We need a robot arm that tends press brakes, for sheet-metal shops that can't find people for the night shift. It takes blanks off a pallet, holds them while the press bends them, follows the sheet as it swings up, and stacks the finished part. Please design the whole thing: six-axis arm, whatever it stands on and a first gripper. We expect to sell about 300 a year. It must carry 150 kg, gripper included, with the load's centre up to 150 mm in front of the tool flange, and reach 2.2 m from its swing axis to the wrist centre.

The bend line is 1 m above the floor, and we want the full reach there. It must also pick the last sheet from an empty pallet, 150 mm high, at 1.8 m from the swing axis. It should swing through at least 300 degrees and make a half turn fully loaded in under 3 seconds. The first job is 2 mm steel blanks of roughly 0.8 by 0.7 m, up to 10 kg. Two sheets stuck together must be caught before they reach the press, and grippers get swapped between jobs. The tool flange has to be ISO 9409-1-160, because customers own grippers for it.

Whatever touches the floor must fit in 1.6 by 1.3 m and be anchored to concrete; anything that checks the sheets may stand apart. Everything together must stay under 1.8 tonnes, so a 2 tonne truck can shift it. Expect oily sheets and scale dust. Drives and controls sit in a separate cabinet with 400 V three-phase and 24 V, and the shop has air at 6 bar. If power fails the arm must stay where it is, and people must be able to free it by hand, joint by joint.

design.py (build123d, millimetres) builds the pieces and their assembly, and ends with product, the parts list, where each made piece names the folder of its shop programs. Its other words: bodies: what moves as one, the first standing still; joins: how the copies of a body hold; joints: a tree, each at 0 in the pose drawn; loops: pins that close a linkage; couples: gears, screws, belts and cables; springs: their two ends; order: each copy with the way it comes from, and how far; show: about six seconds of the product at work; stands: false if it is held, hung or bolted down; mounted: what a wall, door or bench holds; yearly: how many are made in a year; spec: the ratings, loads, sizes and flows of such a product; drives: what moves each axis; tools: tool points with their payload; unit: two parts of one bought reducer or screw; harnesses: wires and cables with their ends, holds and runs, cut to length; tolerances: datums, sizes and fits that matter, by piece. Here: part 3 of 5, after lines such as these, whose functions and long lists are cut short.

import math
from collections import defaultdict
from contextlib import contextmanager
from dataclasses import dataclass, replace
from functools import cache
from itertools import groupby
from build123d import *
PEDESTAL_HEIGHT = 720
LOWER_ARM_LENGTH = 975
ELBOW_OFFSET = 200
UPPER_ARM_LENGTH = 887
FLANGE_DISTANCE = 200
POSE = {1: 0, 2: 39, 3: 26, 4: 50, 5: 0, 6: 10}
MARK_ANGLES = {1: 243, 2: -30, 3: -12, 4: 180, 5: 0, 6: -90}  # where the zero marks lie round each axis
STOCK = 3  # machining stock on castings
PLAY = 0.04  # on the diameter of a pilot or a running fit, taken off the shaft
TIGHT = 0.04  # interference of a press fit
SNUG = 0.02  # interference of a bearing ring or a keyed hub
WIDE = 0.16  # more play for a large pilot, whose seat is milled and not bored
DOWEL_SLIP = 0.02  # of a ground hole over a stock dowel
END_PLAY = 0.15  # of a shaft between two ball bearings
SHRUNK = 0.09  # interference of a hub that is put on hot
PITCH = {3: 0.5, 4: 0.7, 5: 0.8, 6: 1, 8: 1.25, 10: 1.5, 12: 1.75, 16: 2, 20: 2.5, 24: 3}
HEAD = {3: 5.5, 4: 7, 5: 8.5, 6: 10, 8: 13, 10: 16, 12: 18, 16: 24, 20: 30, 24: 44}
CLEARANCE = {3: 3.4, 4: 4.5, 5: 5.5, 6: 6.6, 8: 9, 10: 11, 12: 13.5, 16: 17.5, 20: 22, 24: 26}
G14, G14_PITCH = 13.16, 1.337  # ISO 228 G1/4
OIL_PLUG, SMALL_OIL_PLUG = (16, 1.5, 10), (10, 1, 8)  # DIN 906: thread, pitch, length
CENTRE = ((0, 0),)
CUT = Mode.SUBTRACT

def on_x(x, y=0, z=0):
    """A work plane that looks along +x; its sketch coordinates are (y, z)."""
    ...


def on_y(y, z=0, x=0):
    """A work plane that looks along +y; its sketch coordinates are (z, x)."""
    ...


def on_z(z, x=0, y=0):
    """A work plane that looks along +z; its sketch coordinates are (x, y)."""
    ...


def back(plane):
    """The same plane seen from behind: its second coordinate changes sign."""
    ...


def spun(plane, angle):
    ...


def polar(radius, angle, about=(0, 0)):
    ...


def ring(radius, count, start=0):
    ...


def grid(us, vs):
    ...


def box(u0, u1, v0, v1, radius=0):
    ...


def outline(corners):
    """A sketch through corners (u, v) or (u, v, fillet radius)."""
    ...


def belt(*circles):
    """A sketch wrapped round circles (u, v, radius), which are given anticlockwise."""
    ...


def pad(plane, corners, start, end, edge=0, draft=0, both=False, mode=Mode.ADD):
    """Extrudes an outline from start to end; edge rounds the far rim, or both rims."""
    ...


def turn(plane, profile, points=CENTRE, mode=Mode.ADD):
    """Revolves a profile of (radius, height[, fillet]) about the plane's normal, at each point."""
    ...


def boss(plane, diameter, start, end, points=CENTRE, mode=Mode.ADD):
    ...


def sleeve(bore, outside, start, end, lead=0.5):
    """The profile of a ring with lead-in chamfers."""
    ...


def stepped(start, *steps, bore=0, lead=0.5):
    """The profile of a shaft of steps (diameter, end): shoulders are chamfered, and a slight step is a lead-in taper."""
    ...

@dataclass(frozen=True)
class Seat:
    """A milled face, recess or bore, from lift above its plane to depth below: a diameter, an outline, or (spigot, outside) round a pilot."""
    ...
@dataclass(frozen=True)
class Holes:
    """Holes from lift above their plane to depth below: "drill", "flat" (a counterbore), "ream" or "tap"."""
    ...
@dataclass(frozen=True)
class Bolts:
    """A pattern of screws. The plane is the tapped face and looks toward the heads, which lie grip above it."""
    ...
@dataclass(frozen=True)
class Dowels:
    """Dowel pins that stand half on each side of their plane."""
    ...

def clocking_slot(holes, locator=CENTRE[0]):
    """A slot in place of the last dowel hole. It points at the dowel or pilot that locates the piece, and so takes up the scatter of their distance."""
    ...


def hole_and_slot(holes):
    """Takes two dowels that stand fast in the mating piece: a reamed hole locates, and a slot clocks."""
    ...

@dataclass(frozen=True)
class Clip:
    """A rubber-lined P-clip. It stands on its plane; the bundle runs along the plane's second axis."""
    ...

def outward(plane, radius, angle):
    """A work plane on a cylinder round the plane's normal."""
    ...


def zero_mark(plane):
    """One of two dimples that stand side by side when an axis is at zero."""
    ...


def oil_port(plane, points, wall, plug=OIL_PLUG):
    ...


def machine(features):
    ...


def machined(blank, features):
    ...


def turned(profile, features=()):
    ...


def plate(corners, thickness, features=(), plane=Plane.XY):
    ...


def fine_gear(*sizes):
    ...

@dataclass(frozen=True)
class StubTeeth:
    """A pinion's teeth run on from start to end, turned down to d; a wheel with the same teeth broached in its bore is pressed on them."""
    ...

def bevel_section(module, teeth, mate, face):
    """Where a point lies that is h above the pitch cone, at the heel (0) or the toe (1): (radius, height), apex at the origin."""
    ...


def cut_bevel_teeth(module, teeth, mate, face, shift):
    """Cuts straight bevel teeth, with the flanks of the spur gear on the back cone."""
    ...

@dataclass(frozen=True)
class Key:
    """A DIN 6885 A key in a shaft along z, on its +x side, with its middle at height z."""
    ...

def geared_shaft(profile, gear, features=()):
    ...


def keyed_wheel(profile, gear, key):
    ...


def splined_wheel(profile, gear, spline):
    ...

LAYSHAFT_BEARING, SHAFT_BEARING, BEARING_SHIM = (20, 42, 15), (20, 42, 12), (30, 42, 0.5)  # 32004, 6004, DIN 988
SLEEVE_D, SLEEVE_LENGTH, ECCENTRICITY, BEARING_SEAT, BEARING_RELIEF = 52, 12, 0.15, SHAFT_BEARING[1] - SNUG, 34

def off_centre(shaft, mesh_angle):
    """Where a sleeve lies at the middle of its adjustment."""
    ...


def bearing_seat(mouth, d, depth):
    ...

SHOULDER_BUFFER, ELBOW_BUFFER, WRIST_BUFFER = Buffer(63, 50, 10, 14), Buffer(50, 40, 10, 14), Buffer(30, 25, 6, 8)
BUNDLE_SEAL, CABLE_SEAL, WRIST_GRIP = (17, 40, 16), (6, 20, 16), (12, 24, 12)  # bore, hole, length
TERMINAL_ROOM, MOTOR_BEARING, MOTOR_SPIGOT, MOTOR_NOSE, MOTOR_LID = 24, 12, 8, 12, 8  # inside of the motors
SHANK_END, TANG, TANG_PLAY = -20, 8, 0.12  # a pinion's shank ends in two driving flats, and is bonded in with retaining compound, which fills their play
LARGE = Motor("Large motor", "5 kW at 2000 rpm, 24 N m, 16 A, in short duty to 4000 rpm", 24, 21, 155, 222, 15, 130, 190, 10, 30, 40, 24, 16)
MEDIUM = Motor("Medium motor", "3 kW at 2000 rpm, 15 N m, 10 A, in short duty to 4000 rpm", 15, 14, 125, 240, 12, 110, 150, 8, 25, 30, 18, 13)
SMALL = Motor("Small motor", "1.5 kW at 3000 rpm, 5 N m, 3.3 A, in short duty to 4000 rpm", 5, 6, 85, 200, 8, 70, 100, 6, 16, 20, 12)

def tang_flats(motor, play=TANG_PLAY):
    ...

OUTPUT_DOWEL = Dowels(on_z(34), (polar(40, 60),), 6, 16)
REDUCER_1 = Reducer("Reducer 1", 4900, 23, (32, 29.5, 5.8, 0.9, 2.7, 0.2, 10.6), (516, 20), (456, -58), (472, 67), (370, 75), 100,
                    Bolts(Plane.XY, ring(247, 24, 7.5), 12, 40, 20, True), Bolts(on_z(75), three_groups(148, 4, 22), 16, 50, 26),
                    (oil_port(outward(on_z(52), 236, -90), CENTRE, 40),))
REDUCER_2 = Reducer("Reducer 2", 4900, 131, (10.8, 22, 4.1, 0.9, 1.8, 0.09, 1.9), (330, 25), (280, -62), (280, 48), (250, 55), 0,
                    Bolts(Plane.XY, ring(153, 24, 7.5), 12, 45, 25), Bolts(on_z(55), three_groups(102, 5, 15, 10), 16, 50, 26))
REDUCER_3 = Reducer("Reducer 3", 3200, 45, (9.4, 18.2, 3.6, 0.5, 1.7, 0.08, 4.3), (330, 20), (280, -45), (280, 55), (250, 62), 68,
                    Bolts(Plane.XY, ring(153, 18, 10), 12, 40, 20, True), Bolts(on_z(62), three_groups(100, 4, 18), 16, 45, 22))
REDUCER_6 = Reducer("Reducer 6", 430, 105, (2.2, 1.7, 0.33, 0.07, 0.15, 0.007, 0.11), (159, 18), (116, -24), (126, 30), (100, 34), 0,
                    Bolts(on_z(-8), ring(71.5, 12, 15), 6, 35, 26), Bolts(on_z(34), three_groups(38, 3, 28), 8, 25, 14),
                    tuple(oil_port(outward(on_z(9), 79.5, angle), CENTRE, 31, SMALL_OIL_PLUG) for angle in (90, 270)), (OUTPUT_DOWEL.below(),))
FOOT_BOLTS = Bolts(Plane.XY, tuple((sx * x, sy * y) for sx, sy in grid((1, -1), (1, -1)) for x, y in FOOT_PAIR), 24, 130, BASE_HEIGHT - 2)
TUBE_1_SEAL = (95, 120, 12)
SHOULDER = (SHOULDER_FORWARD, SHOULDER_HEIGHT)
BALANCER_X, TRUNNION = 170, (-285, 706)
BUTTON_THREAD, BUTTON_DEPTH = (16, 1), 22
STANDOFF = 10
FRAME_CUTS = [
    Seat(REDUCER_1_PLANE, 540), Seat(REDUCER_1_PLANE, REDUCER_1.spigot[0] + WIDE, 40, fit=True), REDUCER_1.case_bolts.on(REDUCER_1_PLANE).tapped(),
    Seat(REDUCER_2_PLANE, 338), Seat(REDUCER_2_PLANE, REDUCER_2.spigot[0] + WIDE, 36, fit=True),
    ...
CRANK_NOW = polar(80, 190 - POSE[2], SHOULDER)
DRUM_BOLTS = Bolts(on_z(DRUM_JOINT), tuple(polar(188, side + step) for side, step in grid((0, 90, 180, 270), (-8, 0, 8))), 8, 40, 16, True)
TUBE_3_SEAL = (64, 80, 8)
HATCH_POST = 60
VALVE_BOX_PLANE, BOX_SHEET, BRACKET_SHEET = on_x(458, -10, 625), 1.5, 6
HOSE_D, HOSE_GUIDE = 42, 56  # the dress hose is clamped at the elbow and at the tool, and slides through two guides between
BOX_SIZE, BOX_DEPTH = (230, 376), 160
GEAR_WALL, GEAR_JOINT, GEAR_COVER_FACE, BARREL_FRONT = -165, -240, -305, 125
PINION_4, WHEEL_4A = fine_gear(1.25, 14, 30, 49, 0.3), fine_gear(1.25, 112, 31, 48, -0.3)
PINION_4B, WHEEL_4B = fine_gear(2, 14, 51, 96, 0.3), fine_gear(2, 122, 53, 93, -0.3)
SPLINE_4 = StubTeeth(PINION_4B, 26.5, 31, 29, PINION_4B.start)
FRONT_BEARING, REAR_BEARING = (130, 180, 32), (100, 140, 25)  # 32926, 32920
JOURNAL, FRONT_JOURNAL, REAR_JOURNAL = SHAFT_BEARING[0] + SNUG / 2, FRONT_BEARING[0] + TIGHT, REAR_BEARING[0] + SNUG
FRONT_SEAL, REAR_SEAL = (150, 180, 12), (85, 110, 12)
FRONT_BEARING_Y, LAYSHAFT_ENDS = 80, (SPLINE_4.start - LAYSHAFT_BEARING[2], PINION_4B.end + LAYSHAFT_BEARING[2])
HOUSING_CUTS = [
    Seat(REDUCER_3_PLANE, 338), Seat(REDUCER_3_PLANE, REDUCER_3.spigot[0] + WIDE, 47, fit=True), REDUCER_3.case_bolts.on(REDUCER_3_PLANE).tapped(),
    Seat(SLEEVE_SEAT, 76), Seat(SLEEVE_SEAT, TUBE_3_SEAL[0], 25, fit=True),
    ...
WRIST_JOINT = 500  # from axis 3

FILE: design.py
TUBE_END, TUBE_SHOULDER = GEAR_WALL - WRIST_JOINT, GEAR_WALL - FRONT_BEARING_Y - FRONT_BEARING[2]
WRIST_PILOT, TUBE_NUT = 144, (90, 2, 16)  # lock nut KM 18: thread, pitch, width
# The wheel is shrunk on, and the nut preloads the bearings while it is still hot. The fit carries the torque; the key, of the low form for hollow shafts, clocks the wheel.
TUBE_KEY, TUBE_THREAD = Key(95, 25, 9, 56, 57), (114, 92.2)
TUBE_OUTSIDE = [(99, TUBE_END), (100, TUBE_END + 1), (100, TUBE_END + 18), (98, TUBE_END + 20), (80, TUBE_END + 20), (78, TUBE_END + 22), (78, TUBE_SHOULDER - 19),
                (75, TUBE_SHOULDER - 16), (75, TUBE_SHOULDER - 1), (74, TUBE_SHOULDER), (FRONT_JOURNAL / 2, TUBE_SHOULDER), (FRONT_JOURNAL / 2, TUBE_SHOULDER + 34),
                (58, TUBE_SHOULDER + 50), (54, -20), (REAR_JOURNAL / 2, -5), (REAR_JOURNAL / 2, 23), (49, 24),
                ((TUBE_KEY.shaft + SHRUNK) / 2, 24), ((TUBE_KEY.shaft + SHRUNK) / 2, 88), (46.5, 89), (43.4, 89), (43.4, 92.4), (45, 94), (45, 111), (42.5, 114), (42.5, 140), (41, 143)]
TUBE_INSIDE = [(34, 143), (34, -20), (46, TUBE_SHOULDER + 40), (56, TUBE_SHOULDER - 15), (69, TUBE_SHOULDER - 50), (69, TUBE_END + 6)]
TUBE_PROFILE = [*TUBE_OUTSIDE, *TUBE_INSIDE, (WRIST_PILOT / 2, TUBE_END + 6), (WRIST_PILOT / 2, TUBE_END + 1), (WRIST_PILOT / 2 + 1, TUBE_END)]
WRIST_BOLTS = Bolts(on_z(TUBE_END), ring(89, 12, 15), 10, 35, 20, True)
WRIST_DOWELS = Dowels(WRIST_BOLTS.plane, ring(89, 2))
TUBE_CUTS = [TUBE_KEY.seat(), WRIST_BOLTS.clear(), WRIST_DOWELS.above(), zero_mark(outward(on_z(TUBE_SHOULDER - 26), 78, -MARK_ANGLES[4]))]


def make_arm_tube():
    return turned(TUBE_PROFILE, TUBE_CUTS)


def make_tube_nut():
    with BuildPart() as nut:
        turn(Plane.XY, sleeve(TUBE_NUT[0], 120, 0, TUBE_NUT[2], 1))
        with PolarLocations(60, 4):
            Box(8, 10, 3 * TUBE_NUT[2], mode=CUT)
    return nut.part


TUBE_WHEEL = stepped(REAR_BEARING[2], (124, WHEEL_4B.start), (2 * WHEEL_4B.tip, WHEEL_4B.end), bore=TUBE_KEY.shaft)
LAYSHAFT = stepped(LAYSHAFT_ENDS[0], (JOURNAL, SPLINE_4.start), (SPLINE_4.d + SNUG, SPLINE_4.end), (2 * PINION_4B.tip, PINION_4B.end), (JOURNAL, LAYSHAFT_ENDS[1]))
LAYSHAFT_WHEEL = stepped(SPLINE_4.start, (44, WHEEL_4A.start), (2 * WHEEL_4A.tip, WHEEL_4A.end), (44, SPLINE_4.end), bore=SPLINE_4.bore)


def make_tube_wheel():
    return keyed_wheel(TUBE_WHEEL, WHEEL_4B, TUBE_KEY)


def make_roll_layshaft():
    return geared_shaft(LAYSHAFT, SPLINE_4.teeth)


def make_roll_layshaft_wheel():
    return splined_wheel(LAYSHAFT_WHEEL, WHEEL_4A, SPLINE_4)


# ================================================================ Wrist: its centre is the origin, axis 4 is y, axis 5 is x
# The gears of axis 5 lie in the right cheek and are drawn along z, which is the wrist's x
BEVEL = (2, 12, 36, 11)  # module, pinion, wheel, face width
BEVEL_SHIFT = 0.4
PINION_5A, WHEEL_5A = fine_gear(1.5, 18, 127, 143), fine_gear(1.5, 71, 128, 142)
PINION_5B, WHEEL_5B = fine_gear(2, 17, 143.5, 161), fine_gear(2, 66, 145, 160)
PINION_5C, RIM_5 = fine_gear(3, 14, 107, 144, 0.3), fine_gear(3, 51, 109, 143, -0.3)
SPLINE_5A, SPLINE_5B = StubTeeth(PINION_5B, 32, 36, 127, PINION_5B.start), StubTeeth(PINION_5C, 39.5, 45, PINION_5C.end, PINION_5B.end)
BEND_SHAFT_Y = -PINION_5C.radius - RIM_5.radius
MIDDLE_SHAFT_Y = BEND_SHAFT_Y - WHEEL_5B.radius - PINION_5B.radius
CROSS_SHAFT_Y = MIDDLE_SHAFT_Y - WHEEL_5A.radius - PINION_5A.radius
BEND_ENDS = (PINION_5C.start - LAYSHAFT_BEARING[2], PINION_5B.end + LAYSHAFT_BEARING[2])
SLEEVE_5_PLANE = off_centre(on_x(0, BEND_SHAFT_Y), 0)
WRIST_FACE, MOTOR_5_Y = WRIST_JOINT - UPPER_ARM_LENGTH, -338
FORK_BOSS, FORK_GAP, CHEEK_FLOOR, CHEEK_SIDE, WRIST_RADIUS = 79.5, 88, 107, 140, 97
WRIST_ROWS = [(-362, 200, 200, 99.5), (-335, 212, 199, 88), (-295, 252, 196, 52), (-255, 276, 194, 24), (-235, 278, 194, 18)]  # y, width, height, corner
FORK_ROOT = [(120, -120), (120, 120), (-241, 120), (-160, 24, 30), (-160, -24, 30), (-241, -120)]
BUFFER_HOLES = [WRIST_BUFFER.hole(Plane((0, -178.9, side * 46.4), (1, 0, 0), (0, 96, side * 81))) for side in (1, -1)]  # on the root's slopes
FORK_JIG_HOLES = [*BUFFER_HOLES, zero_mark(outward(on_x(-96), WRIST_RADIUS, MARK_ANGLES[5]))]
TILT_BEARING, TILT_SEAL, TRUNNION_SEAL = (70, 100, 20), (70, 85, 7), (80, 100, 7)  # 32914, DIN 3760; the left bearing is packed with grease between its two seals
TRUNNION_END, RIM_ROOM = CHEEK_FLOOR + 8, 163
BEVEL_ROOM = [(-171, 23, 25), (-222, 84, 16), (-285, 84, 25), (-318, 52, 16), (-318, -52, 16), (-285, -84, 25), (-222, -84, 16), (-171, -23, 25)]
CABLE_ROOM = [(-171, 23, 25), (-222, 84, 16), (-270, 82, 25), (-318, 36, 16), (-318, -36, 16), (-270, -82, 25), (-222, -84, 16), (-171, -23, 25)]
TILT_FACE, TRUNNION_SEAT = 77, 71
MOTOR_5_PLANE = spun(on_y(MOTOR_5_Y), -90)
WRIST_TUBE_PLANE = back(on_y(GEAR_WALL - UPPER_ARM_LENGTH))
CROSS_BEARINGS = (-42, 148)


def cheek(inset, side):
    """The outline of the gear cheek (side 1) or the cable cheek (side -1)."""
    return belt((0, 0, WRIST_RADIUS - 1 - inset), (CROSS_SHAFT_Y, 0, 81 - inset) if side > 0 else (-205, 0, 78 - inset))


GEAR_CHEEK_BOLTS = Bolts(on_x(CHEEK_SIDE), (*(polar(88.5, a) for a in (-90, -30, 30, 90)), (-122, 81), (-122, -81),
                                           *(polar(73.5, a, (CROSS_SHAFT_Y, 0)) for a in (95, 150, 210, 265))), 6, 30, 18, True)
GEAR_CHEEK_DOWELS = Dowels(on_x(CHEEK_SIDE), ((-60, 84.5), (-185, -77)), 6, 16)
CABLE_CHEEK_BOLTS = Bolts(back(on_x(-CHEEK_SIDE)), (*(polar(88.5, a) for a in (-90, 0, 90)), *(polar(70.5, a, (-205, 0)) for a in (95, 180, 265))), 6, 16, 6, True)
CHEEK_CLIP = Clip(spun(back(on_x(-CHEEK_FLOOR, -150, 0)), 90), 12)
WRIST_OIL = [oil_port(plane.offset(WRIST_RADIUS + 2), CENTRE, 16) for plane in (on_z(0, 30, CROSS_SHAFT_Y), back(on_z(0, 30, CROSS_SHAFT_Y)))]
WRIST_CUTS = [
    Seat(back(on_y(WRIST_FACE - 5)), 160), Seat(back(on_y(WRIST_FACE)), (WRIST_PILOT - PLAY - WIDE, 210), lift=9), WRIST_BOLTS.on(WRIST_TUBE_PLANE).tapped(),
    Seat(back(MOTOR_5_PLANE), 124), *SMALL.seat(MOTOR_5_PLANE, 34, 38),
    Seat(on_x(CHEEK_SIDE), box(-335, 105, -105, 105)), GEAR_CHEEK_BOLTS.tapped(), GEAR_CHEEK_DOWELS.below(),
    Seat(back(on_x(-CHEEK_SIDE)), box(-335, 105, -105, 105)), CABLE_CHEEK_BOLTS.tapped(), CHEEK_CLIP.bolts.tapped(),
    Seat(on_x(CHEEK_FLOOR), belt((0, 0, 68), (MIDDLE_SHAFT_Y, 0, 38))), Seat(on_x(CHEEK_SIDE), RIM_ROOM, CHEEK_SIDE - CHEEK_FLOOR),
    *(cut for plane, mouth in ((on_x(0), CHEEK_FLOOR), (back(on_x(0)), TRUNNION_END))
      for cut in (Seat(plane.offset(mouth), TILT_BEARING[1] - TIGHT, mouth - CHEEK_FLOOR + TILT_BEARING[2], fit=True),
                  Seat(plane.offset(CHEEK_FLOOR - TILT_BEARING[2]), TILT_SEAL[1], 12, fit=True))),
    *bearing_seat(SLEEVE_5_PLANE.offset(CHEEK_FLOOR), SLEEVE_D, CHEEK_FLOOR - BEND_ENDS[0]), *bearing_seat(on_x(CHEEK_FLOOR, MIDDLE_SHAFT_Y), BEARING_SEAT, CHEEK_FLOOR - BEND_ENDS[0]),
    *bearing_seat(on_x(CROSS_BEARINGS[0] + SHAFT_BEARING[2], CROSS_SHAFT_Y), BEARING_SEAT, SHAFT_BEARING[2] + END_PLAY),
    *hole_and_slot(WRIST_DOWELS.on(WRIST_TUBE_PLANE).below()), *WRIST_OIL,
]


@cache
def wrist_fork_casting():
    start, width, height, corner = WRIST_ROWS[-1]
    with BuildPart() as prongs:
        pad(on_x(0), belt((0, 0, WRIST_RADIUS), (-300, 0, WRIST_RADIUS)), -width / 2, width / 2, edge=corner, both=True)
        split(bisect_by=on_y(start))
    with BuildPart() as fork:
        loft([outline(box(-h / 2, h / 2, -w / 2, w / 2, r)).face().moved(on_y(y).location) for y, w, h, r in WRIST_ROWS])
        add(prongs.part)
        turn(on_y(WRIST_FACE), [(0, -5 - STOCK), (75, -5 - STOCK), (75, -STOCK), (101, -STOCK), (101, 27, 2), (96, 31), (0, 31)])
        for side in (1, -1):
            pad(on_x(0), cheek(0, side), side * (CHEEK_SIDE + STOCK), side * 50, edge=12)
        for port in WRIST_OIL:
            boss(port.plane, 28, -10, 0, port.points)
        pad(on_x(0), FORK_ROOT, -FORK_GAP, FORK_GAP, mode=CUT)
        for plane in (on_x(0), back(on_x(0))):
            turn(plane, [(0, FORK_BOSS), (58, FORK_BOSS, 3), (64, FORK_GAP + 2), (0, FORK_GAP + 2)])
        turn(on_x(0, BEND_SHAFT_Y), [(0, 84), (29, 84, 3), (34, FORK_GAP + 2), (0, FORK_GAP + 2)])
        pad(on_x(0), cheek(15, 1), 150, CHEEK_FLOOR - STOCK, edge=1.5, mode=CUT)
        pad(on_x(0), cheek(15, -1), -150, -CHEEK_FLOOR, edge=1.5, mode=CUT)
        pad(on_x(0), belt((CROSS_SHAFT_Y, 0, 62), (CROSS_SHAFT_Y + 4, 0, 59)), 120, CROSS_BEARINGS[0] + SHAFT_BEARING[2], edge=10, mode=CUT)
        pad(on_x(0), BEVEL_ROOM, -28, 92, edge=12, both=True, mode=CUT)
        for y, d, start in ((0, 116, 100), (BEND_SHAFT_Y, 66, 100), (MIDDLE_SHAFT_Y, 54, 84)):  # bosses of the bearings
            boss(on_x(0, y), d, start, CHEEK_FLOOR + STOCK)
        boss(back(on_x(0)), 114, 100, TRUNNION_END)
        for plane in (on_x(0), back(on_x(0))):
            turn(plane, [(0, 70), (39.5, 70), (39.5, 90), (47, 90), (47, 120), (0, 120)], mode=CUT)
        for holes in BUFFER_HOLES:
            turn(holes.plane, [(0, -17), (7, -17, 3), (9, -2), (0, -2)])
        pad(on_x(0), CABLE_ROOM, -98, -52, edge=10, both=True, mode=CUT)
        pad(on_x(0), belt((-205, 0, 40), (-235, 0, 32)), -112, -90, mode=CUT)  # cable way from the tube to the left cheek
        pad(on_y(0), box(-13, 13, -78, -50, 10), -360, -280, mode=CUT)
        boss(on_y(0), 130, WRIST_FACE - 10, MOTOR_5_Y - STOCK, mode=CUT)
    return fork.part


def make_wrist_fork():
    return machined(wrist_fork_casting(), WRIST_CUTS + FORK_JIG_HOLES)


GEAR_CHEEK_OUT, BEARING_BAR = 171, (163, 183)  # the bar that holds the layshafts' outer bearings
WRIST_HOSE_CLIP = Clip(spun(on_x(GEAR_CHEEK_OUT + 3, -266, 0), -112), HOSE_GUIDE)
WRIST_COVER_CUTS = [
    Seat(back(on_x(CHEEK_SIDE)), box(-335, 105, -105, 105)), *hole_and_slot(GEAR_CHEEK_DOWELS.above()), Seat(back(on_x(CHEEK_SIDE)), RIM_ROOM, 7),
    Seat(back(on_x(CROSS_BEARINGS[1], CROSS_SHAFT_Y)), 70), Seat(back(on_x(BEARING_BAR[0])), belt((BEND_SHAFT_Y, 0, 42), (MIDDLE_SHAFT_Y, 0, 34))),
    *(cut for plane, d in ((SLEEVE_5_PLANE, SLEEVE_D), (on_x(0, MIDDLE_SHAFT_Y), BEARING_SEAT))
      for cut in bearing_seat(back(plane.offset(BEARING_BAR[0])), d, BEND_ENDS[1] + BEARING_SHIM[2] - BEARING_BAR[0])),
    *bearing_seat(back(on_x(CROSS_BEARINGS[1], CROSS_SHAFT_Y)), BEARING_SEAT, SHAFT_BEARING[2] + BEARING_SHIM[2]),
    Seat(GEAR_CHEEK_BOLTS.clear().plane.offset(12), 20, 12, points=GEAR_CHEEK_BOLTS.points), GEAR_CHEEK_BOLTS.clear(),
    WRIST_HOSE_CLIP.bolts.tapped(),
]


@cache
def wrist_gear_cover_casting():
    with BuildPart() as room:
        pad(on_x(0), cheek(15, 1), CHEEK_SIDE - STOCK, GEAR_CHEEK_OUT - 7, edge=4, draft=3)
        pad(on_x(0), belt((BEND_SHAFT_Y, 0, 38), (MIDDLE_SHAFT_Y, 0, 31)), GEAR_CHEEK_OUT, BEARING_BAR[0] - STOCK, draft=5, mode=CUT)
        turn(on_x(0, CROSS_SHAFT_Y), [(0, CROSS_BEARINGS[1] - STOCK), (29, CROSS_BEARINGS[1] - STOCK), (31, GEAR_CHEEK_OUT), (0, GEAR_CHEEK_OUT)], mode=CUT)
        turn(WRIST_HOSE_CLIP.bolts.plane, [(0, -20), (10, -20), (12, 0), (0, 0)], mode=CUT)
        turn(GEAR_CHEEK_BOLTS.clear().plane, [(0, -4), (13.5, -4), (14, 8), (0, 8)], GEAR_CHEEK_BOLTS.points, CUT)  # bosses wall the counterbores off from the oil
    with BuildPart() as cover:
        pad(on_x(0), cheek(0, 1), CHEEK_SIDE - STOCK, GEAR_CHEEK_OUT, edge=12, draft=3)
        pad(WRIST_HOSE_CLIP.plane, box(-10, 48, -16, 16, 8), -8, 0, draft=5)
        pad(on_x(0), belt((BEND_SHAFT_Y, 0, 42), (MIDDLE_SHAFT_Y, 0, 36)), GEAR_CHEEK_OUT - 2, BEARING_BAR[1], edge=5, draft=15)
        add(room.part, mode=CUT)
    return cover.part


def make_wrist_gear_cover():
    return machined(wrist_gear_cover_casting(), WRIST_COVER_CUTS)


CABLE_COVER_CUTS = [Seat(on_x(-CHEEK_SIDE), box(-295, 105, -105, 105)), *CABLE_CHEEK_BOLTS.sunk(14)]


@cache
def wrist_cable_cover_casting():
    with BuildPart() as cover:
        pad(on_x(0), cheek(0, -1), STOCK - CHEEK_SIDE, -CHEEK_SIDE - 18, edge=10, draft=3)
        pad(on_x(0), cheek(15, -1), STOCK - CHEEK_SIDE, -CHEEK_SIDE - 12, edge=5, draft=3, mode=CUT)
    return cover.part


def make_wrist_cable_cover():
    return machined(wrist_cable_cover_casting(), CABLE_COVER_CUTS)


BEVEL_KEY, BEVEL_HUB = Key(24, 8, 7, 22, 28), (14, 42)
BEVEL_APEX = CROSS_SHAFT_Y - MOTOR_5_Y


def make_bevel_pinion():
    """Drawn in its motor's frame."""
    module, teeth, mate, face = BEVEL
    at = bevel_section(*BEVEL)
    tip, root = (1 + BEVEL_SHIFT) * module, (BEVEL_SHIFT - 1.6) * module
    with BuildPart() as head:
        turn(Plane.XY, [(0, MOTOR_NOSE - BEVEL_APEX), (8, MOTOR_NOSE - BEVEL_APEX), (8, at(root, 0)[1]), at(root, 0), at(tip, 0), at(tip, 1), at(root, 1), (0, at(root, 1)[1])])
        cut_bevel_teeth(module, teeth, mate, face, BEVEL_SHIFT)
    with BuildPart() as pinion:
        boss(Plane.XY, SMALL.shank - PLAY, SHANK_END + 0.5, MOTOR_NOSE)
        machine(tang_flats(SMALL))
        add(head.part.moved(Pos(0, 0, BEVEL_APEX)))
    return pinion.part

def make_bevel_wheel():
    """Its apex is the origin, its hub toward -z."""
    module, mate, teeth, face = BEVEL
    at = bevel_section(module, teeth, mate, face)
    tip, root = (1 - BEVEL_SHIFT) * module, -2.2 * module
    bore, (front, rear) = BEVEL_KEY.shaft / 2, BEVEL_HUB
    with BuildPart() as wheel:
        turn(Plane.XY, [(bore, -front), (at(root, 1)[0] - 2, -front), at(root, 1), at(tip, 1), at(tip, 0), at(root, 0), (at(root, 0)[0], -24), (22, -26), (22, -rear), (bore, -rear)])
        cut_bevel_teeth(module, teeth, mate, face, -BEVEL_SHIFT)
        pad(Plane.XY, box(0, BEVEL_KEY.top, -BEVEL_KEY.width / 2, BEVEL_KEY.width / 2), -rear, 0, mode=CUT)
    return wheel.part


CROSS_SHAFT = stepped(CROSS_BEARINGS[0], (JOURNAL, CROSS_BEARINGS[0] + 12), (23.5, BEVEL_HUB[0]), (BEVEL_KEY.shaft + SNUG, BEVEL_HUB[1]), (28, PINION_5A.start - 15), (23, PINION_5A.start),
                      (2 * PINION_5A.tip, PINION_5A.end), (23, CROSS_BEARINGS[1]), (JOURNAL, CROSS_BEARINGS[1] + 12))
MIDDLE_SHAFT = stepped(BEND_ENDS[0], (JOURNAL, PINION_5C.start), (28, SPLINE_5A.start), (SPLINE_5A.d + SNUG, SPLINE_5A.end), (2 * PINION_5B.tip, PINION_5B.end), (JOURNAL, BEND_ENDS[1]))
MIDDLE_WHEEL = stepped(SPLINE_5A.start, (48, WHEEL_5A.start), (2 * WHEEL_5A.tip, WHEEL_5A.end), (48, SPLINE_5A.end), bore=SPLINE_5A.bore)
BEND_SHAFT = stepped(BEND_ENDS[0], (JOURNAL, PINION_5C.start), (2 * PINION_5C.tip, PINION_5C.end), (SPLINE_5B.d + SNUG, SPLINE_5B.end), (JOURNAL, BEND_ENDS[1]))
BEND_WHEEL = stepped(SPLINE_5B.start, (60, WHEEL_5B.start), (2 * WHEEL_5B.tip, WHEEL_5B.end), (60, SPLINE_5B.end), bore=SPLINE_5B.bore)
TILT_JOURNAL = (TILT_BEARING[0] + SNUG, CHEEK_FLOOR)
RIM_GEAR = stepped(TRUNNION_SEAT, (TILT_BEARING[0] - PLAY, TILT_FACE), TILT_JOURNAL, (82, RIM_5.start), (2 * RIM_5.tip, RIM_5.end))
RIM_BOLTS = Bolts(on_z(TRUNNION_SEAT), ring(23, 4, 45), 12, 80, 60)
RIM_DOWELS = Dowels(RIM_BOLTS.plane, ring(24, 4), 12, 30)  # these alone carry the peak torque, at 150 MPa of shear
SHIM_THICK, TRUNNION_BORE = 0.5, 36  # the shim is picked by thickness to preload both bearings
HOLLOW_TRUNNION = stepped(TRUNNION_SEAT + SHIM_THICK, TILT_JOURNAL, (TRUNNION_SEAL[0], TRUNNION_END), bore=TRUNNION_BORE, lead=1)
TRUNNION_BOLTS = Bolts(on_z(TRUNNION_SEAT), ring(27, 4, 45), 6, 45, 36.5)
TRUNNION_CUTS = TRUNNION_BOLTS.sunk(8)
SHIM_CUTS = [TRUNNION_BOLTS.clear(), replace(TRUNNION_BOLTS.clear(), points=CENTRE, d=TRUNNION_BORE + 2)]


def make_cross_shaft():
    return geared_shaft(CROSS_SHAFT, PINION_5A, [BEVEL_KEY.seat()])


def make_middle_shaft():
    return geared_shaft(MIDDLE_SHAFT, SPLINE_5A.teeth)


def make_middle_shaft_wheel():
    return splined_wheel(MIDDLE_WHEEL, WHEEL_5A, SPLINE_5A)


def make_bend_layshaft():
    return geared_shaft(BEND_SHAFT, SPLINE_5B.teeth)


def make_bend_layshaft_wheel():
    return splined_wheel(BEND_WHEEL, WHEEL_5B, SPLINE_5B)


RIM_DOWEL_HOLES = replace(RIM_DOWELS.above(), d=RIM_DOWELS.d + DOWEL_SLIP, point=118)  # jig-ground after hardening
RIM_CUTS = [*RIM_BOLTS.sunk(12), RIM_DOWEL_HOLES]


def make_rim_gear():
    return geared_shaft(RIM_GEAR, RIM_5, RIM_CUTS)


def make_preload_shim():
    return turned(box(0, TILT_BEARING[0] / 2 - 0.5, TRUNNION_SEAT, TRUNNION_SEAT + SHIM_THICK), SHIM_CUTS)


def make_hollow_trunnion():
    return turned(HOLLOW_TRUNNION, TRUNNION_CUTS)


# ---- Tilt housing: axis 6 is y
REDUCER_6_PLANE = on_y(140)
MOTOR_6_SEAT = -40  # from the reducer's flange
MOTOR_6_PLANE = spun(REDUCER_6_PLANE.offset(MOTOR_6_SEAT), -90)
TILT_REAR, ADAPTER_PILOT = -58, 126
TILT_BOLTS = REDUCER_6.case_bolts.on(REDUCER_6_PLANE)
CAP_BOLTS = Bolts(back(on_y(TILT_REAR)), grid((-60, 60), (-20, 20)), 5, 50, 42, True)
GRIP_PLANE = back(on_y(TILT_REAR, 0, -56.5))
TILT_CUTS = [
    Seat(TILT_BOLTS.plane, 170), Seat(TILT_BOLTS.plane, ADAPTER_PILOT, 34, fit=True), TILT_BOLTS.tapped(), Seat(CAP_BOLTS.plane, 165), CAP_BOLTS.tapped(),
    *(cut for plane in (on_x(0), back(on_x(0))) for cut in (Seat(plane.offset(TILT_FACE), 116), Seat(plane.offset(TILT_FACE), TILT_BEARING[0], TILT_FACE - TRUNNION_SEAT, fit=True))),
    RIM_BOLTS.on(on_x(0)).tapped(25), RIM_DOWELS.on(on_x(0)).below(),
    TRUNNION_BOLTS.on(back(on_x(0))).tapped(), Seat(back(on_x(-TRUNNION_SEAT)), 34, 28), Seat(GRIP_PLANE, *WRIST_GRIP[1:]),
    zero_mark(outward(on_y(116), 80, MARK_ANGLES[6])),  # it serves axes 5 and 6
]


def tilt_housing_room():
    with BuildPart() as room:
        pad(on_y(0), box(-46, 46, -46, 46, 10), -70, 140)
        boss(TILT_BOLTS.plane, ADAPTER_PILOT - 2 * STOCK, STOCK - 34, 8)
        pad(on_y(0), box(-9, 9, -65, -38, 8), -70, 10)  # cable way of motor 6
    return room.part


@cache
def tilt_housing_casting():
    rear, front, end = TILT_REAR - STOCK - 0.7, TILT_BOLTS.plane.origin.Y + STOCK + 0.7, TILT_FACE + STOCK + 0.7
    with BuildPart() as housing:
        turn(on_y(0), [(0, rear), (76, rear), (76, 85, 40), (80, 105, 20), (80, front), (0, front)])
        for plane in (on_x(0), back(on_x(0))):
            turn(plane, [(0, 40), (56, 40), (52, end), (0, end)])
        for angle, reach, half in ((0, end, 54), (90, front, 82), (180, end, 54), (270, -rear, 78)):  # draft on the four ends
            pad(Plane(Rot(0, 0, angle) * Plane.XZ.location), [(reach - 2.3, -90), (reach - 0.1, 0), (reach - 2.3, 90), (reach + 5, 90), (reach + 5, -90)], -half, half, mode=CUT)
        for side in (1, -1):
            pad(Plane.XY, [(-34, -40, 10), (34, -40, 10), (34, 66, 32), (-34, 66, 32)], side * 80, side * 58, edge=3, draft=5, mode=CUT)
        add(tilt_housing_room(), mode=CUT)
    return housing.part


def make_tilt_housing():
    return machined(tilt_housing_casting(), TILT_CUTS)


TILT_CAP_CUTS = [Seat(on_y(TILT_REAR), 165), *CAP_BOLTS.sunk(26)]


@cache
def tilt_cap_casting():
    with BuildPart() as room:
        turn(CAP_BOLTS.plane, [(0, -STOCK), (69.5, -STOCK), (67, 59, 12), (0, 59)])
        for side in (1, -1):
            pad(CAP_BOLTS.plane, box(side * 47, side * 90, -34, 34, 8), 62, -STOCK - 1, draft=2, mode=CUT)
        pad(CAP_BOLTS.plane, box(-22, 22, -20, 20, 6), 50, 80, draft=3)
    with BuildPart() as cap:
        turn(CAP_BOLTS.plane, [(0, -STOCK), (74.5, -STOCK), (72, 64, 16), (0, 64)])
        pad(CAP_BOLTS.plane, box(-28, 28, -26, 26, 10), 55, 86, edge=5, draft=3)
        add(room.part, mode=CUT)
    return cap.part


def make_tilt_cap():
    return machined(tilt_cap_casting(), TILT_CAP_CUTS)


MOTOR_ADAPTER = [(SMALL.spigot / 2 + 0.5, MOTOR_6_SEAT), ((ADAPTER_PILOT - WIDE) / 2 - 0.5, MOTOR_6_SEAT), ((ADAPTER_PILOT - WIDE) / 2, MOTOR_6_SEAT + 0.5),
                 ((ADAPTER_PILOT - WIDE) / 2, -8), (80, -8), (80, 0), (REDUCER_6.spigot[0] / 2 + 0.5, 0), (REDUCER_6.spigot[0] / 2, -0.5),
                 (REDUCER_6.spigot[0] / 2, -25), (SMALL.spigot / 2, -25), (SMALL.spigot / 2, MOTOR_6_SEAT + 0.5)]
MOTOR_ADAPTER_CUTS = [Holes(Plane.XY, REDUCER_6.case_bolts.points, CLEARANCE[6], 8, through=True), SMALL.bolts.on(on_z(MOTOR_6_SEAT)).tapped()]


def make_motor_adapter():
    return turned(MOTOR_ADAPTER, MOTOR_ADAPTER_CUTS)


# ---- Tool flange ISO 9409-1-160-11-M12, its face on z = 0: centring bore 100 H7, dowel 12; the tool changer takes six of the holes
FLANGE_THICK = FLANGE_DISTANCE - REDUCER_6_PLANE.origin.Y - REDUCER_6.carrier[1]
TOOL_FLANGE = [(0, -FLANGE_THICK), (50, -FLANGE_THICK), (50, -FLANGE_THICK - 2), (50.5, -FLANGE_THICK - 2.5), (60, -FLANGE_THICK - 2.5), (70, -16), (99, -16), (100, -15),
               (100, -1), (99, 0), (51, 0), (50, -1), (50, -8), (0, -8)]
FLANGE_BOLTS = replace(REDUCER_6.output_bolts, plane=on_z(-FLANGE_THICK))
FLANGE_HOLES = ring(80, 12)
TOOL_BOLTS = Bolts(Plane.XY, FLANGE_HOLES[1::2], 12, 25, 10)
TOOL_DOWEL = Dowels(Plane.XY, FLANGE_HOLES[:1], 12, 20)
FLANGE_DOWEL = replace(OUTPUT_DOWEL, plane=FLANGE_BOLTS.plane)
TOOL_FLANGE_CUTS = [*FLANGE_BOLTS.sunk(4), replace(TOOL_BOLTS, points=FLANGE_HOLES[1:]).tapped(16), TOOL_DOWEL.below(), clocking_slot(FLANGE_DOWEL.above())]
FLANGE_JIG_HOLES = [zero_mark(outward(on_z(-8), 100, MARK_ANGLES[6]))]


def make_tool_flange():
    return turned(TOOL_FLANGE, TOOL_FLANGE_CUTS + FLANGE_JIG_HOLES)


# ================================================================ Tool changer and gripper: z is the tool's axis, x points to the press
TOOL_CLOCK = 60  # the changer sits one bolt round from the flange's dowel
MASTER_THICK, CHANGER_HEIGHT, CHANGER_D = 30, 125, 240
# The changer's swivel takes the hose; a link over a screw head of the wrist keeps it from turning with axis 6
SWIVEL_D, TORQUE_ANGLE, TORQUE_PIN = 190, 185, (math.hypot(*TILT_BOLTS.points[0]), 0)
TORQUE_BOLTS = Bolts(back(spun(on_z(-37.5), TORQUE_ANGLE)), grid((110,), (-12, 12)), 5, 10, 4)
TORQUE_CUTS = [TORQUE_BOLTS.clear(), replace(TORQUE_BOLTS.clear(), points=(TORQUE_PIN,), d=HEAD[TILT_BOLTS.m] + 0.3)]
HOSE_ARM_BOLTS = Bolts(on_y(190), grid((12,), (-28, 28)), 8, 20, 8)  # the arm carries the hose's end clamp beside the wrist
END_CLAMP_AT, END_CLAMP_ANGLE = (-50, -180), 140
TOOL_HOSE_CLIP = Clip(spun(Plane(HOSE_ARM_BOLTS.plane.location * Pos(*END_CLAMP_AT, HOSE_ARM_BOLTS.grip)), END_CLAMP_ANGLE), HOSE_D, 10)
HOSE_ARM_OUTLINE = belt((12, -28, 14), (12, 28, 14), (*polar(HOSE_D / 2 + 11, END_CLAMP_ANGLE, END_CLAMP_AT), 16), (*END_CLAMP_AT, 18))
HOSE_ARM_CUTS = [HOSE_ARM_BOLTS.clear(), TOOL_HOSE_CLIP.bolts.tapped(HOSE_ARM_BOLTS.grip)]
GRIPPER_THICK, GRIPPER_OUTLINE = 20, box(-135, 440, -137, 137, 8)
GRIPPER_BOLTS = Bolts(on_z(CHANGER_HEIGHT), ring(90, 6), 10, 35, GRIPPER_THICK)
BAR, BAR_CORNER, BAR_BORE, BAR_LENGTH = 40, 3, 11.8, 410
BAR_LEVEL = CHANGER_HEIGHT + GRIPPER_THICK
BARS = {"Rear": (322, (-185, -52, 52, 185)), "Front": (416, (-97, 97))}  # where each lies, and where its cups are
BAR_BOLTS = Bolts(back(Plane.XY), grid((-12, 12), (-122, 122)), 6, 30, GRIPPER_THICK)
STEM_LENGTH, CUP_HEIGHT = 68, 32
GRIPPER_CUTS = [GRIPPER_BOLTS.clear(), *(Holes(on_z(BAR_LEVEL, x), BAR_BOLTS.points, CLEARANCE[BAR_BOLTS.m], GRIPPER_THICK, through=True) for x, _ in BARS.values())]


def make_changer_master():
    with BuildPart() as master:
        turn(Plane.XY, stepped(-3, (100 - PLAY, 0), (SWIVEL_D - PLAY, MASTER_THICK), (90, MASTER_THICK + 35), lead=1))  # pilot, swivel and locking piston
        machine([*TOOL_BOLTS.sunk(MASTER_THICK), replace(TOOL_DOWEL, plane=spun(Plane.XY, TOOL_CLOCK)).above()])
    return master.part


def make_swivel_housing():
    with BuildPart() as housing:
        pad(Plane.XY, [(*p, 45) for p in ring(142, 6, 0)], 0.2, MASTER_THICK - 0.2, edge=4, both=True)
        pad(Plane.XY, box(-45, 45, 110, 190, 6), -5, MASTER_THICK - 1, edge=3, both=True)
        for angle, end in ((TORQUE_ANGLE, TORQUE_BOLTS.plane.origin.Z), (TORQUE_ANGLE + 60, -62)):  # the posts of the torque link and the lock sensor
            pad(spun(Plane.XY, angle), box(104, 116, -18, 18, 3), end, 2)
            boss(Plane(Rot(0, 0, angle) * on_x(0).location), 14, 100, 120, [(0, z) for z in (-16, -44) if z > end], CUT)
        boss(Plane.XY, SWIVEL_D, 0, MASTER_THICK, mode=CUT)
        machine([TORQUE_BOLTS.tapped(), HOSE_ARM_BOLTS.tapped()])
    return housing.part


def make_hose_arm():
    return plate(HOSE_ARM_OUTLINE, HOSE_ARM_BOLTS.grip, HOSE_ARM_CUTS, HOSE_ARM_BOLTS.plane)


def make_torque_link():
    return plate(belt((*TORQUE_PIN, 8), *((*p, 6) for p in TORQUE_BOLTS.points)), TORQUE_BOLTS.grip, TORQUE_CUTS, TORQUE_BOLTS.plane)


def make_changer_tool_side():
    with BuildPart() as side:
        turn(Plane.XY, sleeve(0, CHANGER_D, MASTER_THICK, CHANGER_HEIGHT, 3))
        pad(Plane.XY, box(-40, 40, 100, 180, 6), MASTER_THICK, MASTER_THICK + 50)
        boss(Plane.XY, 90, MASTER_THICK, MASTER_THICK + 36, mode=CUT)
        GRIPPER_BOLTS.tapped().cut()
    return side.part


def make_gripper_plate():
    return plate(GRIPPER_OUTLINE, GRIPPER_THICK, GRIPPER_CUTS, GRIPPER_BOLTS.plane)


def bar_cuts(cups):
    return [Holes(on_z(BAR), tuple((0, y) for y in cups), G14, 14.5, "tap", fine=G14_PITCH), BAR_BOLTS.tapped(),
            *(Holes(plane, CENTRE, G14, 11, "tap", True, fine=G14_PITCH) for plane in (on_y(BAR_LENGTH / 2, BAR / 2), back(on_y(-BAR_LENGTH / 2, BAR / 2))))]


def vacuum_bar(cups):
    """A manifold extrusion, whose bore feeds the cups."""
    with BuildPart() as bar:
        pad(on_y(0), box(0, BAR, -BAR / 2, BAR / 2, BAR_CORNER), -BAR_LENGTH / 2, BAR_LENGTH / 2)
        boss(on_y(0, BAR / 2), BAR_BORE, -BAR_LENGTH / 2, BAR_LENGTH / 2, mode=CUT)
        machine(bar_cuts(cups))
    return bar.part


def make_rear_vacuum_bar():
    return vacuum_bar(BARS["Rear"][1])


def make_front_vacuum_bar():
    return vacuum_bar(BARS["Front"][1])


STEM_NIPPLE, STEM_RELIEF, STEM_BORE = 12, 3, 6
CUP_STEM = stepped(-STEM_NIPPLE, (G14, -STEM_RELIEF), (11, 0), (22, 14), (16, STEM_LENGTH - 20), (22, STEM_LENGTH), bore=STEM_BORE)
STEM_THREAD = Holes(on_z(STEM_LENGTH), CENTRE, G14, 12, "tap", fine=G14_PITCH)


def make_cup_stem():
    return turned(CUP_STEM, [STEM_THREAD])


def make_cup_fitting():
    with BuildPart() as fitting:
        turn(Plane.XY, stepped(-9.5, (G14, 0), (12, 16)))
        pad(Plane.XY, ring(17 / math.sqrt(3), 6), 0, 6)
        boss(Plane.XY, 6, -10, 16, mode=CUT)
    return fitting.part


def make_blank():
    """The sheet that the gripper feeds to the press."""
    return plate([(x, side * y) for side in (1, -1) for x, y in ((-145, 250), (20, 250), (20, 360), (660, 360))[::side]], 2)


def make_suction_cup():
    return turned([(6, 6), (13, 6), (13, 13), (36, 20), (50, CUP_HEIGHT - 1.5), (50, CUP_HEIGHT), (33, 24), (6, 24)])


# ================================================================ Where the links stand
BASE = Pos(0, 0, PEDESTAL_HEIGHT)
FRAME = BASE * Rot(0, 0, POSE[1])
ARM = FRAME * Pos(0, *SHOULDER) * Rot(-POSE[2], 0, 0)
ELBOW = ARM * Pos(0, 0, LOWER_ARM_LENGTH) * Rot(-POSE[3], 0, 0)
WRIST = ELBOW * Pos(0, UPPER_ARM_LENGTH, ELBOW_OFFSET) * Rot(0, POSE[4], 0)
TILT = WRIST * Rot(-POSE[5], 0, 0)
TURN = TILT * Rot(0, POSE[6], 0)
FLANGE = TURN * on_y(FLANGE_DISTANCE).location
TOOL = FLANGE * Rot(0, 0, -TOOL_CLOCK)
BALANCER = FRAME * Plane((BALANCER_X, *TRUNNION), (1, 0, 0), (0, CRANK_NOW[0] - TRUNNION[0], CRANK_NOW[1] - TRUNNION[1])).location
FLIP = Rot(180, 0, 0)
UP, DOWN = Vector(0, 0, 1), Vector(0, 0, -1)

# ================================================================ Parts list
ORANGE, BLACK, GREY, PALE = "#ee6f12 paint", "#202322 paint", "#a4a7a6 paint", "#e4e3dc paint"
IRON, ALLOY, STEEL, SHEET, GEAR_STEEL = "ductile iron", "aluminium A356", "mild steel S235", "steel DC01", "case-hardening steel 16MnCr5"
PIECES, PLACES, BODIES, JOINS, STEPS = {}, defaultdict(list), defaultdict(list), [], [[]]


def made(material, finish, *names):
    for name in names:
        PIECES[name] = {"folder": name.lower().replace(" ", "_"), "material": material, "finish": finish}


def bought(name, sold_as, grams=None, finish="bright steel", material="steel", **more):
    PIECES[name] = {"bought": sold_as, "finish": finish, **({"material": material, "grams": round(grams, 1)} if grams else {}), **more}


def thread(d, start, end, pitch=0, male=True):
    return [{"male": male, "d": d, "pitch": pitch or PITCH[d], "from": [0, 0, start], "to": [0, 0, end]}]


made(STEEL, BLACK, "Pedestal foot", "Pedestal leg", "Pedestal cross rail", "Pedestal side rail", "Pedestal gusset", "Pedestal top", "Gauge foot", "Gauge post", "Gauge plate")
made(STEEL, "#55595a paint", "Pedestal pad", "Pedestal guide pad", "Calibration cover")
made(STEEL, GREY, "Stop foot", "Stop post")
made(IRON, ORANGE, "Base", "Frame", "Shoulder cover", "Balancer housing", "Trunnion block", "Rod guide", "Lower arm", "Arm housing", "Arm tube", "Wrist fork", "Tilt housing")
made(IRON, "blackened steel", "Piston")
made(ALLOY, ORANGE, "Balancer drum", "Gear cover", "Cable dome", "Wrist gear cover", "Wrist cable cover", "Tilt cap")
made("aluminium 5052-H32", ORANGE, "Large motor lid", "Medium motor lid", "Small motor lid")
made(SHEET, "zinc steel", "Base lid", "Heat shield")
made(SHEET, ORANGE, "Plug bracket")
made(SHEET, "bright steel", "Preload shim")
made(SHEET, BLACK, "Blanking plate")
made(STEEL, "zinc steel", "Connector panel", "Power plate", "Signal plate", "Torque link", "Hose arm")
made(STEEL, ORANGE, "Board cover", "Harness stay", "Arm hatch", "Elbow cover", "Valve box bracket", "Pin cap", "Guide cap")
made(SHEET, PALE, "Valve box", "Valve box lid")
made("aluminium 6061-T6", "aluminium", "Cable tube", "Elbow sleeve", "Gripper plate", "Cup stem")
made("aluminium 6063-T6", "aluminium", "Rear vacuum bar", "Front vacuum bar")
made("hardened shaft steel", "ground steel", "Piston rod")
made("structural steel S355", ORANGE, "Rod eye")
made("alloy steel 42CrMo4", "bright steel", "Pivot pin", "Hollow trunnion", "Tool flange", "Eccentric sleeve")
made("steel C45", ORANGE, "Motor adapter")
made(GEAR_STEEL, "ground steel", "Swing pinion", "Shoulder pinion", "Elbow pinion", "Roll pinion", "Roll layshaft", "Roll layshaft wheel", "Tube wheel",
     "Cross shaft", "Middle shaft", "Middle shaft wheel", "Bend layshaft", "Bend layshaft wheel", "Rim gear")
made("FR4", "green plastic", "Measuring board", "Brake release board")
made("spring steel", "blackened steel", "Outer spring", "Inner spring")

for motor in (LARGE, MEDIUM, SMALL):
    for part, share, finish, material in (("housing", 0.37, ORANGE, "aluminium"), ("stator", 0.31, "copper", "electrical steel and copper"), ("rotor", 0.195, "bright steel", "steel"),
                                          ("bearing", 0.01, "ground steel", "bearing steel 100Cr6"), ("brake", 0.097, "blackened steel", "steel"), ("resolver", 0.008, "brass", "steel")):
        bought(f"{motor.name} {part}", f"AC servo motor 400 V {motor.rating}, with resolver, thermistor, seals and 24 V holding brake", 1000 * share * motor.kg, finish, material)
    bought(f"{motor.name} O-ring", PIECES[f"{motor.name} housing"]["bought"], motor.spigot / 55, "black rubber", "rubber FKM")
    PIECES[f"{motor.name} housing"]["threads"] = motor.lid_bolts.tapped().threads()
for unit in (REDUCER_1, REDUCER_2, REDUCER_3, REDUCER_6):
    for part, kg in zip(("case", "carrier", "disc", "crankshaft", "bearing", "seal", "input"), unit.kg):
        bought(f"{unit.name} {part}", f"two-stage cycloidal reducer {unit.ratio}:1, {'hollow, ' * bool(unit.bore)}{unit.torque} N m, with main bearings", 1000 * kg, "ground steel")
    for part, seal in (("O-ring", unit.o_ring), ("face O-ring", unit.face_o_ring))[:1 + bool(unit.bore)]:
        bought(f"{unit.name} {part}", PIECES[f"{unit.name} case"]["bought"], seal.d * seal.cord ** 2 / 220, "black rubber", "rubber FKM")
    PIECES[f"{unit.name} case"]["finish"] = ORANGE if unit.case_bolts.painted else "blackened steel"
    PIECES[f"{unit.name} seal"].update(finish="black rubber", material="rubber FKM")
    PIECES[f"{unit.name} carrier"]["threads"] = unit.output_bolts.tapped().threads()
    PIECES[f"{unit.name} case"]["threads"] = [each for port in unit.ports for each in port.threads()]
for name, sizes, grams in (("Front tube bearing", FRONT_BEARING, 2400), ("Rear tube bearing", REAR_BEARING, 1150), ("Tilt bearing", TILT_BEARING, 430),
                           ("Layshaft bearing", LAYSHAFT_BEARING, 100)):
    for part, share in (("cup", 0.27), ("cone", 0.73)):
        bought(f"{name} {part}", "taper roller bearing {} x {} x {}".format(*sizes), share * grams, "ground steel", "bearing steel 100Cr6")
for name, sizes in (("Swing seal", TUBE_1_SEAL), ("Elbow seal", TUBE_3_SEAL), ("Front tube seal", FRONT_SEAL), ("Rear tube seal", REAR_SEAL), ("Tilt seal", TILT_SEAL),
                    ("Trunnion seal", TRUNNION_SEAL)):
    bought(name, "rotary shaft seal {} x {} x {}, type A, fkm".format(*sizes), (sizes[1] ** 2 - sizes[0] ** 2) * sizes[2] / 1150, "black rubber", "rubber FKM")
KEYS = {"Tube key": TUBE_KEY, "Bevel key": BEVEL_KEY}
for name, key in KEYS.items():
    bought(name, f"parallel key DIN6885 A {key.width} x {key.height} x {key.length}, steel C45", key.width * key.height * key.length / 135, material="steel C45")
bought("Ball bearing outer ring", "BEARING 6004")
bought("Ball bearing inner ring", "BEARING 6004")
bought("Bearing shim", "shim ring DIN988 30 x 42, picked by thickness", 2.7)
bought("Pivot bush", "wrapped bush 40 x 44 x 40, PTFE-lined bronze", 80, "bronze", "bronze")
bought("Tail bush", "wrapped bush 60 x 65 x 40, PTFE-lined bronze", 150, "bronze", "bronze")
bought("Rod wiper", "rod wiper seal 40 x 50 x 7, NBR", 4, "black rubber", "rubber NBR")
bought("Bevel pinion", "lapped bevel pinion, module 2, 12 teeth, hardened", 90, "ground steel", GEAR_STEEL)  # the shop has no bevel generator
bought("Bevel wheel", "lapped bevel wheel, module 2, 36 teeth, hardened", 460, "ground steel", GEAR_STEEL)
bought("Tube nut", "self-locking bearing nut KM18, M90x2", 560, threads=thread(TUBE_NUT[0], 0, TUBE_NUT[2], TUBE_NUT[1], False))
bought("Foot bolt", f"ISO4017 M24x{FOOT_BOLTS.length}", finish="blackened steel")
bought("Foot washer", "ISO7089 M24", finish="blackened steel")
bought("Earth washer", "ISO7089 M6")
bought("Nut", "ISO4032 M6")
bought("Rod stud", "ROD M20x70")
OIL_PLUGS = {"Oil plug": OIL_PLUG, "Small oil plug": SMALL_OIL_PLUG}
for name, (d, pitch, length) in OIL_PLUGS.items():
    bought(name, f"taper screw plug DIN906 M{d}x{pitch}, steel, hexagon socket {d // 2}", d * d * length / 208, ORANGE, threads=thread(d, 0, -length, pitch))
bought("Bar plug", "screw plug DIN908 G1/4, with its seal", 15, threads=thread(G14, 0, -8, G14_PITCH))
bought("Push-in fitting", "push-in fitting G1/4 for 8 mm hose", 20, "nickel", "brass", threads=thread(G14, 0, -8, G14_PITCH))
for name, size in (("Shoulder buffer", SHOULDER_BUFFER), ("Elbow buffer", ELBOW_BUFFER), ("Buffer", WRIST_BUFFER)):
    bought(name, f"polyurethane buffer {size.d} x {size.height}, 95 Shore A, with M{size.m} stud", size.d ** 2 * size.height / 800, "#ee6f12 plastic", "polyurethane",
           threads=thread(size.m, 0, -size.stud))
for name, (bore, hole, length) in (("Bundle seal", BUNDLE_SEAL), ("Cable seal", CABLE_SEAL), ("Cable grip", WRIST_GRIP)):
    bought(name, f"split cable grommet {bore} mm for a {hole} mm hole", (hole ** 2 - bore ** 2) * length / 1050, "black rubber", "rubber EPDM")
bought("Brake button", "push button 16 mm, momentary, 24 V 3 A, IP67, with guard collar, seal and socket", 22, "nickel", "brass", threads=thread(BUTTON_THREAD[0], 0, -13, BUTTON_THREAD[1]))
bought("Button nut", "hex panel nut M16x1, 19 across flats", 4, "nickel", "brass", threads=thread(BUTTON_THREAD[0], 0, 4, BUTTON_THREAD[1], False))
STANDOFFS = {"Board standoff": (4, STANDOFF), "Clip post": (6, HATCH_POST), "Lid post": (6, BOX_DEPTH - BOX_SHEET)}
for name, (m, length) in STANDOFFS.items():
    bought(name, f"hexagon standoff M{m} x {length}, male-female, steel", m * m * length / 55, "zinc steel", threads=thread(m, 0, -1.5 * m) + thread(m, length, length - 2 * m, male=False))
for names, insert in ((("Panel socket", "Cable hood"), "8 poles 690 V 40 A, 20 poles 500 V 16 A and earth"), (("Signal socket", "Signal hood"), "40 poles 250 V 10 A")):
    for name, grams in zip(names, (330, 420)):
        bought(name, f"heavy-duty connector set 16 B, {insert}, with locking levers and coding pins", grams, "#9da1a4 paint", "aluminium")
bought("Air bulkhead", "bulkhead push-in union M16x1.5 for 8 mm hose", 40, "nickel", "brass", threads=thread(16, 0, -22, 1.5))
bought("Bulkhead nut", "hex lock nut M16x1.5, 22 across flats", 10, "nickel", "brass", threads=thread(16, 0, 6, 1.5, False))
bought("Battery", "lithium backup battery pack 7.2 V 3.6 Ah, fused", 110, "#2c55a3 plastic", "ABS")
bought("Grommet", "rubber grommet 40 x 30", 9, "black rubber", "rubber EPDM")
bought("Valve island", "valve island 24 V 6 W with vacuum ejector, check valve, vacuum switch and tool lock valve", 1500, "aluminium", "aluminium")
bought("Junction hood", "cable junction hood with two M20 glands", 450, ORANGE, "aluminium")
CHANGER = "swivel tool changer, 300 kg, robot side and tool side, with rotary air ways and slip ring"
bought("Changer master", CHANGER, 3200, "aluminium", "aluminium")
bought("Swivel housing", CHANGER, 2700, "aluminium", "aluminium", threads=TORQUE_BOLTS.tapped().threads() + HOSE_ARM_BOLTS.tapped().threads())
bought("Changer tool side", CHANGER, 7500, "#1d2120 paint", "aluminium", threads=GRIPPER_BOLTS.tapped().threads())
CUP = "sheet-metal suction pad 100 mm, nitrile, with G1/4 nipple, 265 N"
bought("Cup fitting", CUP, 26, "nickel", "brass", threads=thread(G14, 0, -9.5, G14_PITCH))
bought("Suction cup", CUP, 53, "#3450b8 plastic", "nitrile rubber", flexible=True)
bought("Blank", "steel sheet blank 805 x 720 x 2", 8500, "zinc steel", prop=True)
bought("Sheet gauge", "double-sheet thickness gauge 24 V 5 W, with measuring jaws", 3800, "#f1e112 paint", "aluminium")
bought("Gauge jaws", PIECES["Sheet gauge"]["bought"], 1900)
bought("Gauge box", "terminal box 190 x 60 x 45, IP65, with M12 socket", 420, "#b9bcc4 plastic", "PC")
PIECES["Cup stem"]["threads"] = thread(G14, -STEM_RELIEF, -STEM_NIPPLE, G14_PITCH) + STEM_THREAD.threads()
for side, (_, cups) in BARS.items():
    PIECES[f"{side} vacuum bar"]["threads"] = bar_cuts(cups)[0].threads()


# ================================================================ Assembly, step by step
# Screws are class 12.9, tightened to torque with threadlocker, which also seals those that reach an oil room. Covers, lids and
# the cable tube's flange get flange sealant, and the gears their oil; none of these liquids is drawn or listed as a join
def at(link, plane):
    return link * plane.location


def normal(place):
    return Plane(place).z_dir


def fit(piece, body, *places):
    """Places copies of a piece on a body, and gives their names."""
    names = [f"{piece}-{len(PLACES[piece]) + k + 1}" for k in range(len(places))]
    PLACES[piece] += places
    BODIES[body] += names
    return names


def step(names, way, travel):
    STEPS[-1].append({"put": names, "from": way, "travel": travel} if STEPS[-1] else {"put": names})
    return names


def put(piece, body, *places, way=1, travel=150, join=None):
    """A step of its own: the copies come in along their z (way 1 or -1) or along a vector; join is (copy, how)."""
    names = step(fit(piece, body, *places), way if isinstance(way, Vector) else normal(places[0]) * way, travel)
    JOINS.extend([name, *join] for name in names if join)
    return names[0] if len(names) == 1 else names


@contextmanager
def built_aside(name, way, travel):
    STEPS.append([])
    yield
    steps = STEPS.pop()
    STEPS[-1] += [{"group": name, "steps": steps}, {"put": ["@" + name], "from": way, "travel": travel}]


def screw(body, link, bolts, singly=False):
    name = f"{'Painted screw' if bolts.painted else 'Screw'} M{bolts.m}x{bolts.length}"
    bought(name, f"ISO4762 M{bolts.m}x{bolts.length}", finish=ORANGE if bolts.painted else "blackened steel")
    places = [at(link, bolts.plane) * Pos(*p, bolts.grip) for p in bolts.points]
    if singly:
        return [put(name, body, place, travel=bolts.length + 5) for place in places]
    return put(name, body, *places, travel=bolts.length + 5)


def dowel(body, link, dowels, into, travel=20):
    name = f"Dowel {dowels.d}x{dowels.length}"
    bought(name, f"ISO2338 {dowels.d}x{dowels.length}")
    put(name, body, *[at(link, dowels.plane) * Pos(*p, -dowels.length / 2) for p in dowels.points], travel=travel, join=(into, "press"))


def clip(body, link, which):
    """Screws a P-clip on."""
    name = f"Cable clip {which.d}"
    bought(name, f"P-clip {which.d} mm, rubber-lined steel, M6", 6 + which.d, "zinc steel")
    copy = put(name, body, at(link, which.plane), travel=15)
    screw(body, link, which.bolts)
    return {"by": copy, "at": (link * Pos(which.centre)).position, "along": Plane(at(link, which.plane)).y_dir}


def oil_plugs(body, link, *ports):
    for holes in ports:
        name = next(name for name, plug in OIL_PLUGS.items() if plug[0] == holes.d)
        put(name, body, *[at(link, holes.plane) * Pos(*p) for p in holes.points], travel=20)


def buffers(name, body, link, seats):
    for holes in seats:
        put(name, body, at(link, holes.plane), travel=20)


def cable_seal(name, sizes, body, place, into):
    """Presses a split bush in round its cable."""
    return {"by": put(name, body, place, travel=20, join=(into, "press")), "at": (place * Pos(0, 0, -sizes[2] / 2)).position, "along": normal(place)}


def cup_in(body, floor, housing, sleeve_floor=None, shimmed=False):
    """A layshaft's cup goes into its seat, or into an eccentric sleeve there."""
    if sleeve_floor:
        housing = put("Eccentric sleeve", body, sleeve_floor, travel=30, join=(housing, "glue"))
    if shimmed:
        put("Bearing shim", body, floor, travel=30)
    put("Layshaft bearing cup", body, floor * Pos(0, 0, BEARING_SHIM[2] * shimmed), travel=30, join=(housing, "press"))


def cone_on(body, end, shaft):
    put("Layshaft bearing cone", body, end, way=-1, travel=30, join=(shaft, "press"))


def key_in(name, body, shaft):
    put(name, body, at(shaft, KEYS[name].plane), travel=20)


def ball_bearing(outer, inner, place, way, housing, shaft):
    rings = fit("Ball bearing outer ring", outer, place) + fit("Ball bearing inner ring", inner, place)
    step(rings, normal(place) * way, 30)
    JOINS.extend([[rings[0], housing, "press"], [rings[1], shaft, "press"]])


def meshed(known, known_teeth, new, new_teeth, contact=None):
    """Turns the new gear about its axis until its teeth fall into the known gear's gaps."""
    contact = contact or (known.position + new.position) / 2
    spots = [Plane(place).to_local_coords(contact) for place in (known, new)]
    runs = [normal(place).cross(contact - place.position) for place in (known, new)]
    angles = [math.degrees(math.atan2(s.Y, s.X)) for s in spots]
    phase = 0.5 + math.copysign(1, runs[0].dot(runs[1])) * angles[0] * known_teeth / 360
    return new * Rot(0, 0, angles[1] - phase % 1 * 360 / new_teeth)


MOTORS = {}


def motor_in(axis, motor, body, place, rotor, pinion=None):
    """A motor gets its pinion on the bench, and goes in along its shaft."""
    front, _, _, bearing, _ = motor.stations
    with built_aside(f"motor {axis}", -normal(place), 120):
        parts = [fit(f"{motor.name} {part}", body, place)[0] for part in ("housing", "O-ring", "stator", "brake", "resolver")]
        parts += fit(f"{motor.name} bearing", body, place * Pos(0, 0, front + 4), place * Pos(0, 0, bearing)) + fit(f"{motor.name} rotor", f"rotor {axis}", rotor)
        step(parts, UP, 0)
        if pinion:
            put(pinion, f"rotor {axis}", rotor, travel=40, join=(parts[-1], "glue"))
    screw(body, place, motor.bolts)
    MOTORS[axis] = {"motor": motor, "body": body, "place": place, "housing": parts[0], "rotor": parts[-1]}


def motor_lid(axis):
    motor, body, place = (MOTORS[axis][word] for word in ("motor", "body", "place"))
    put(f"{motor.name} lid", body, place, way=-1, travel=20)
    screw(body, place, motor.lid_bolts)
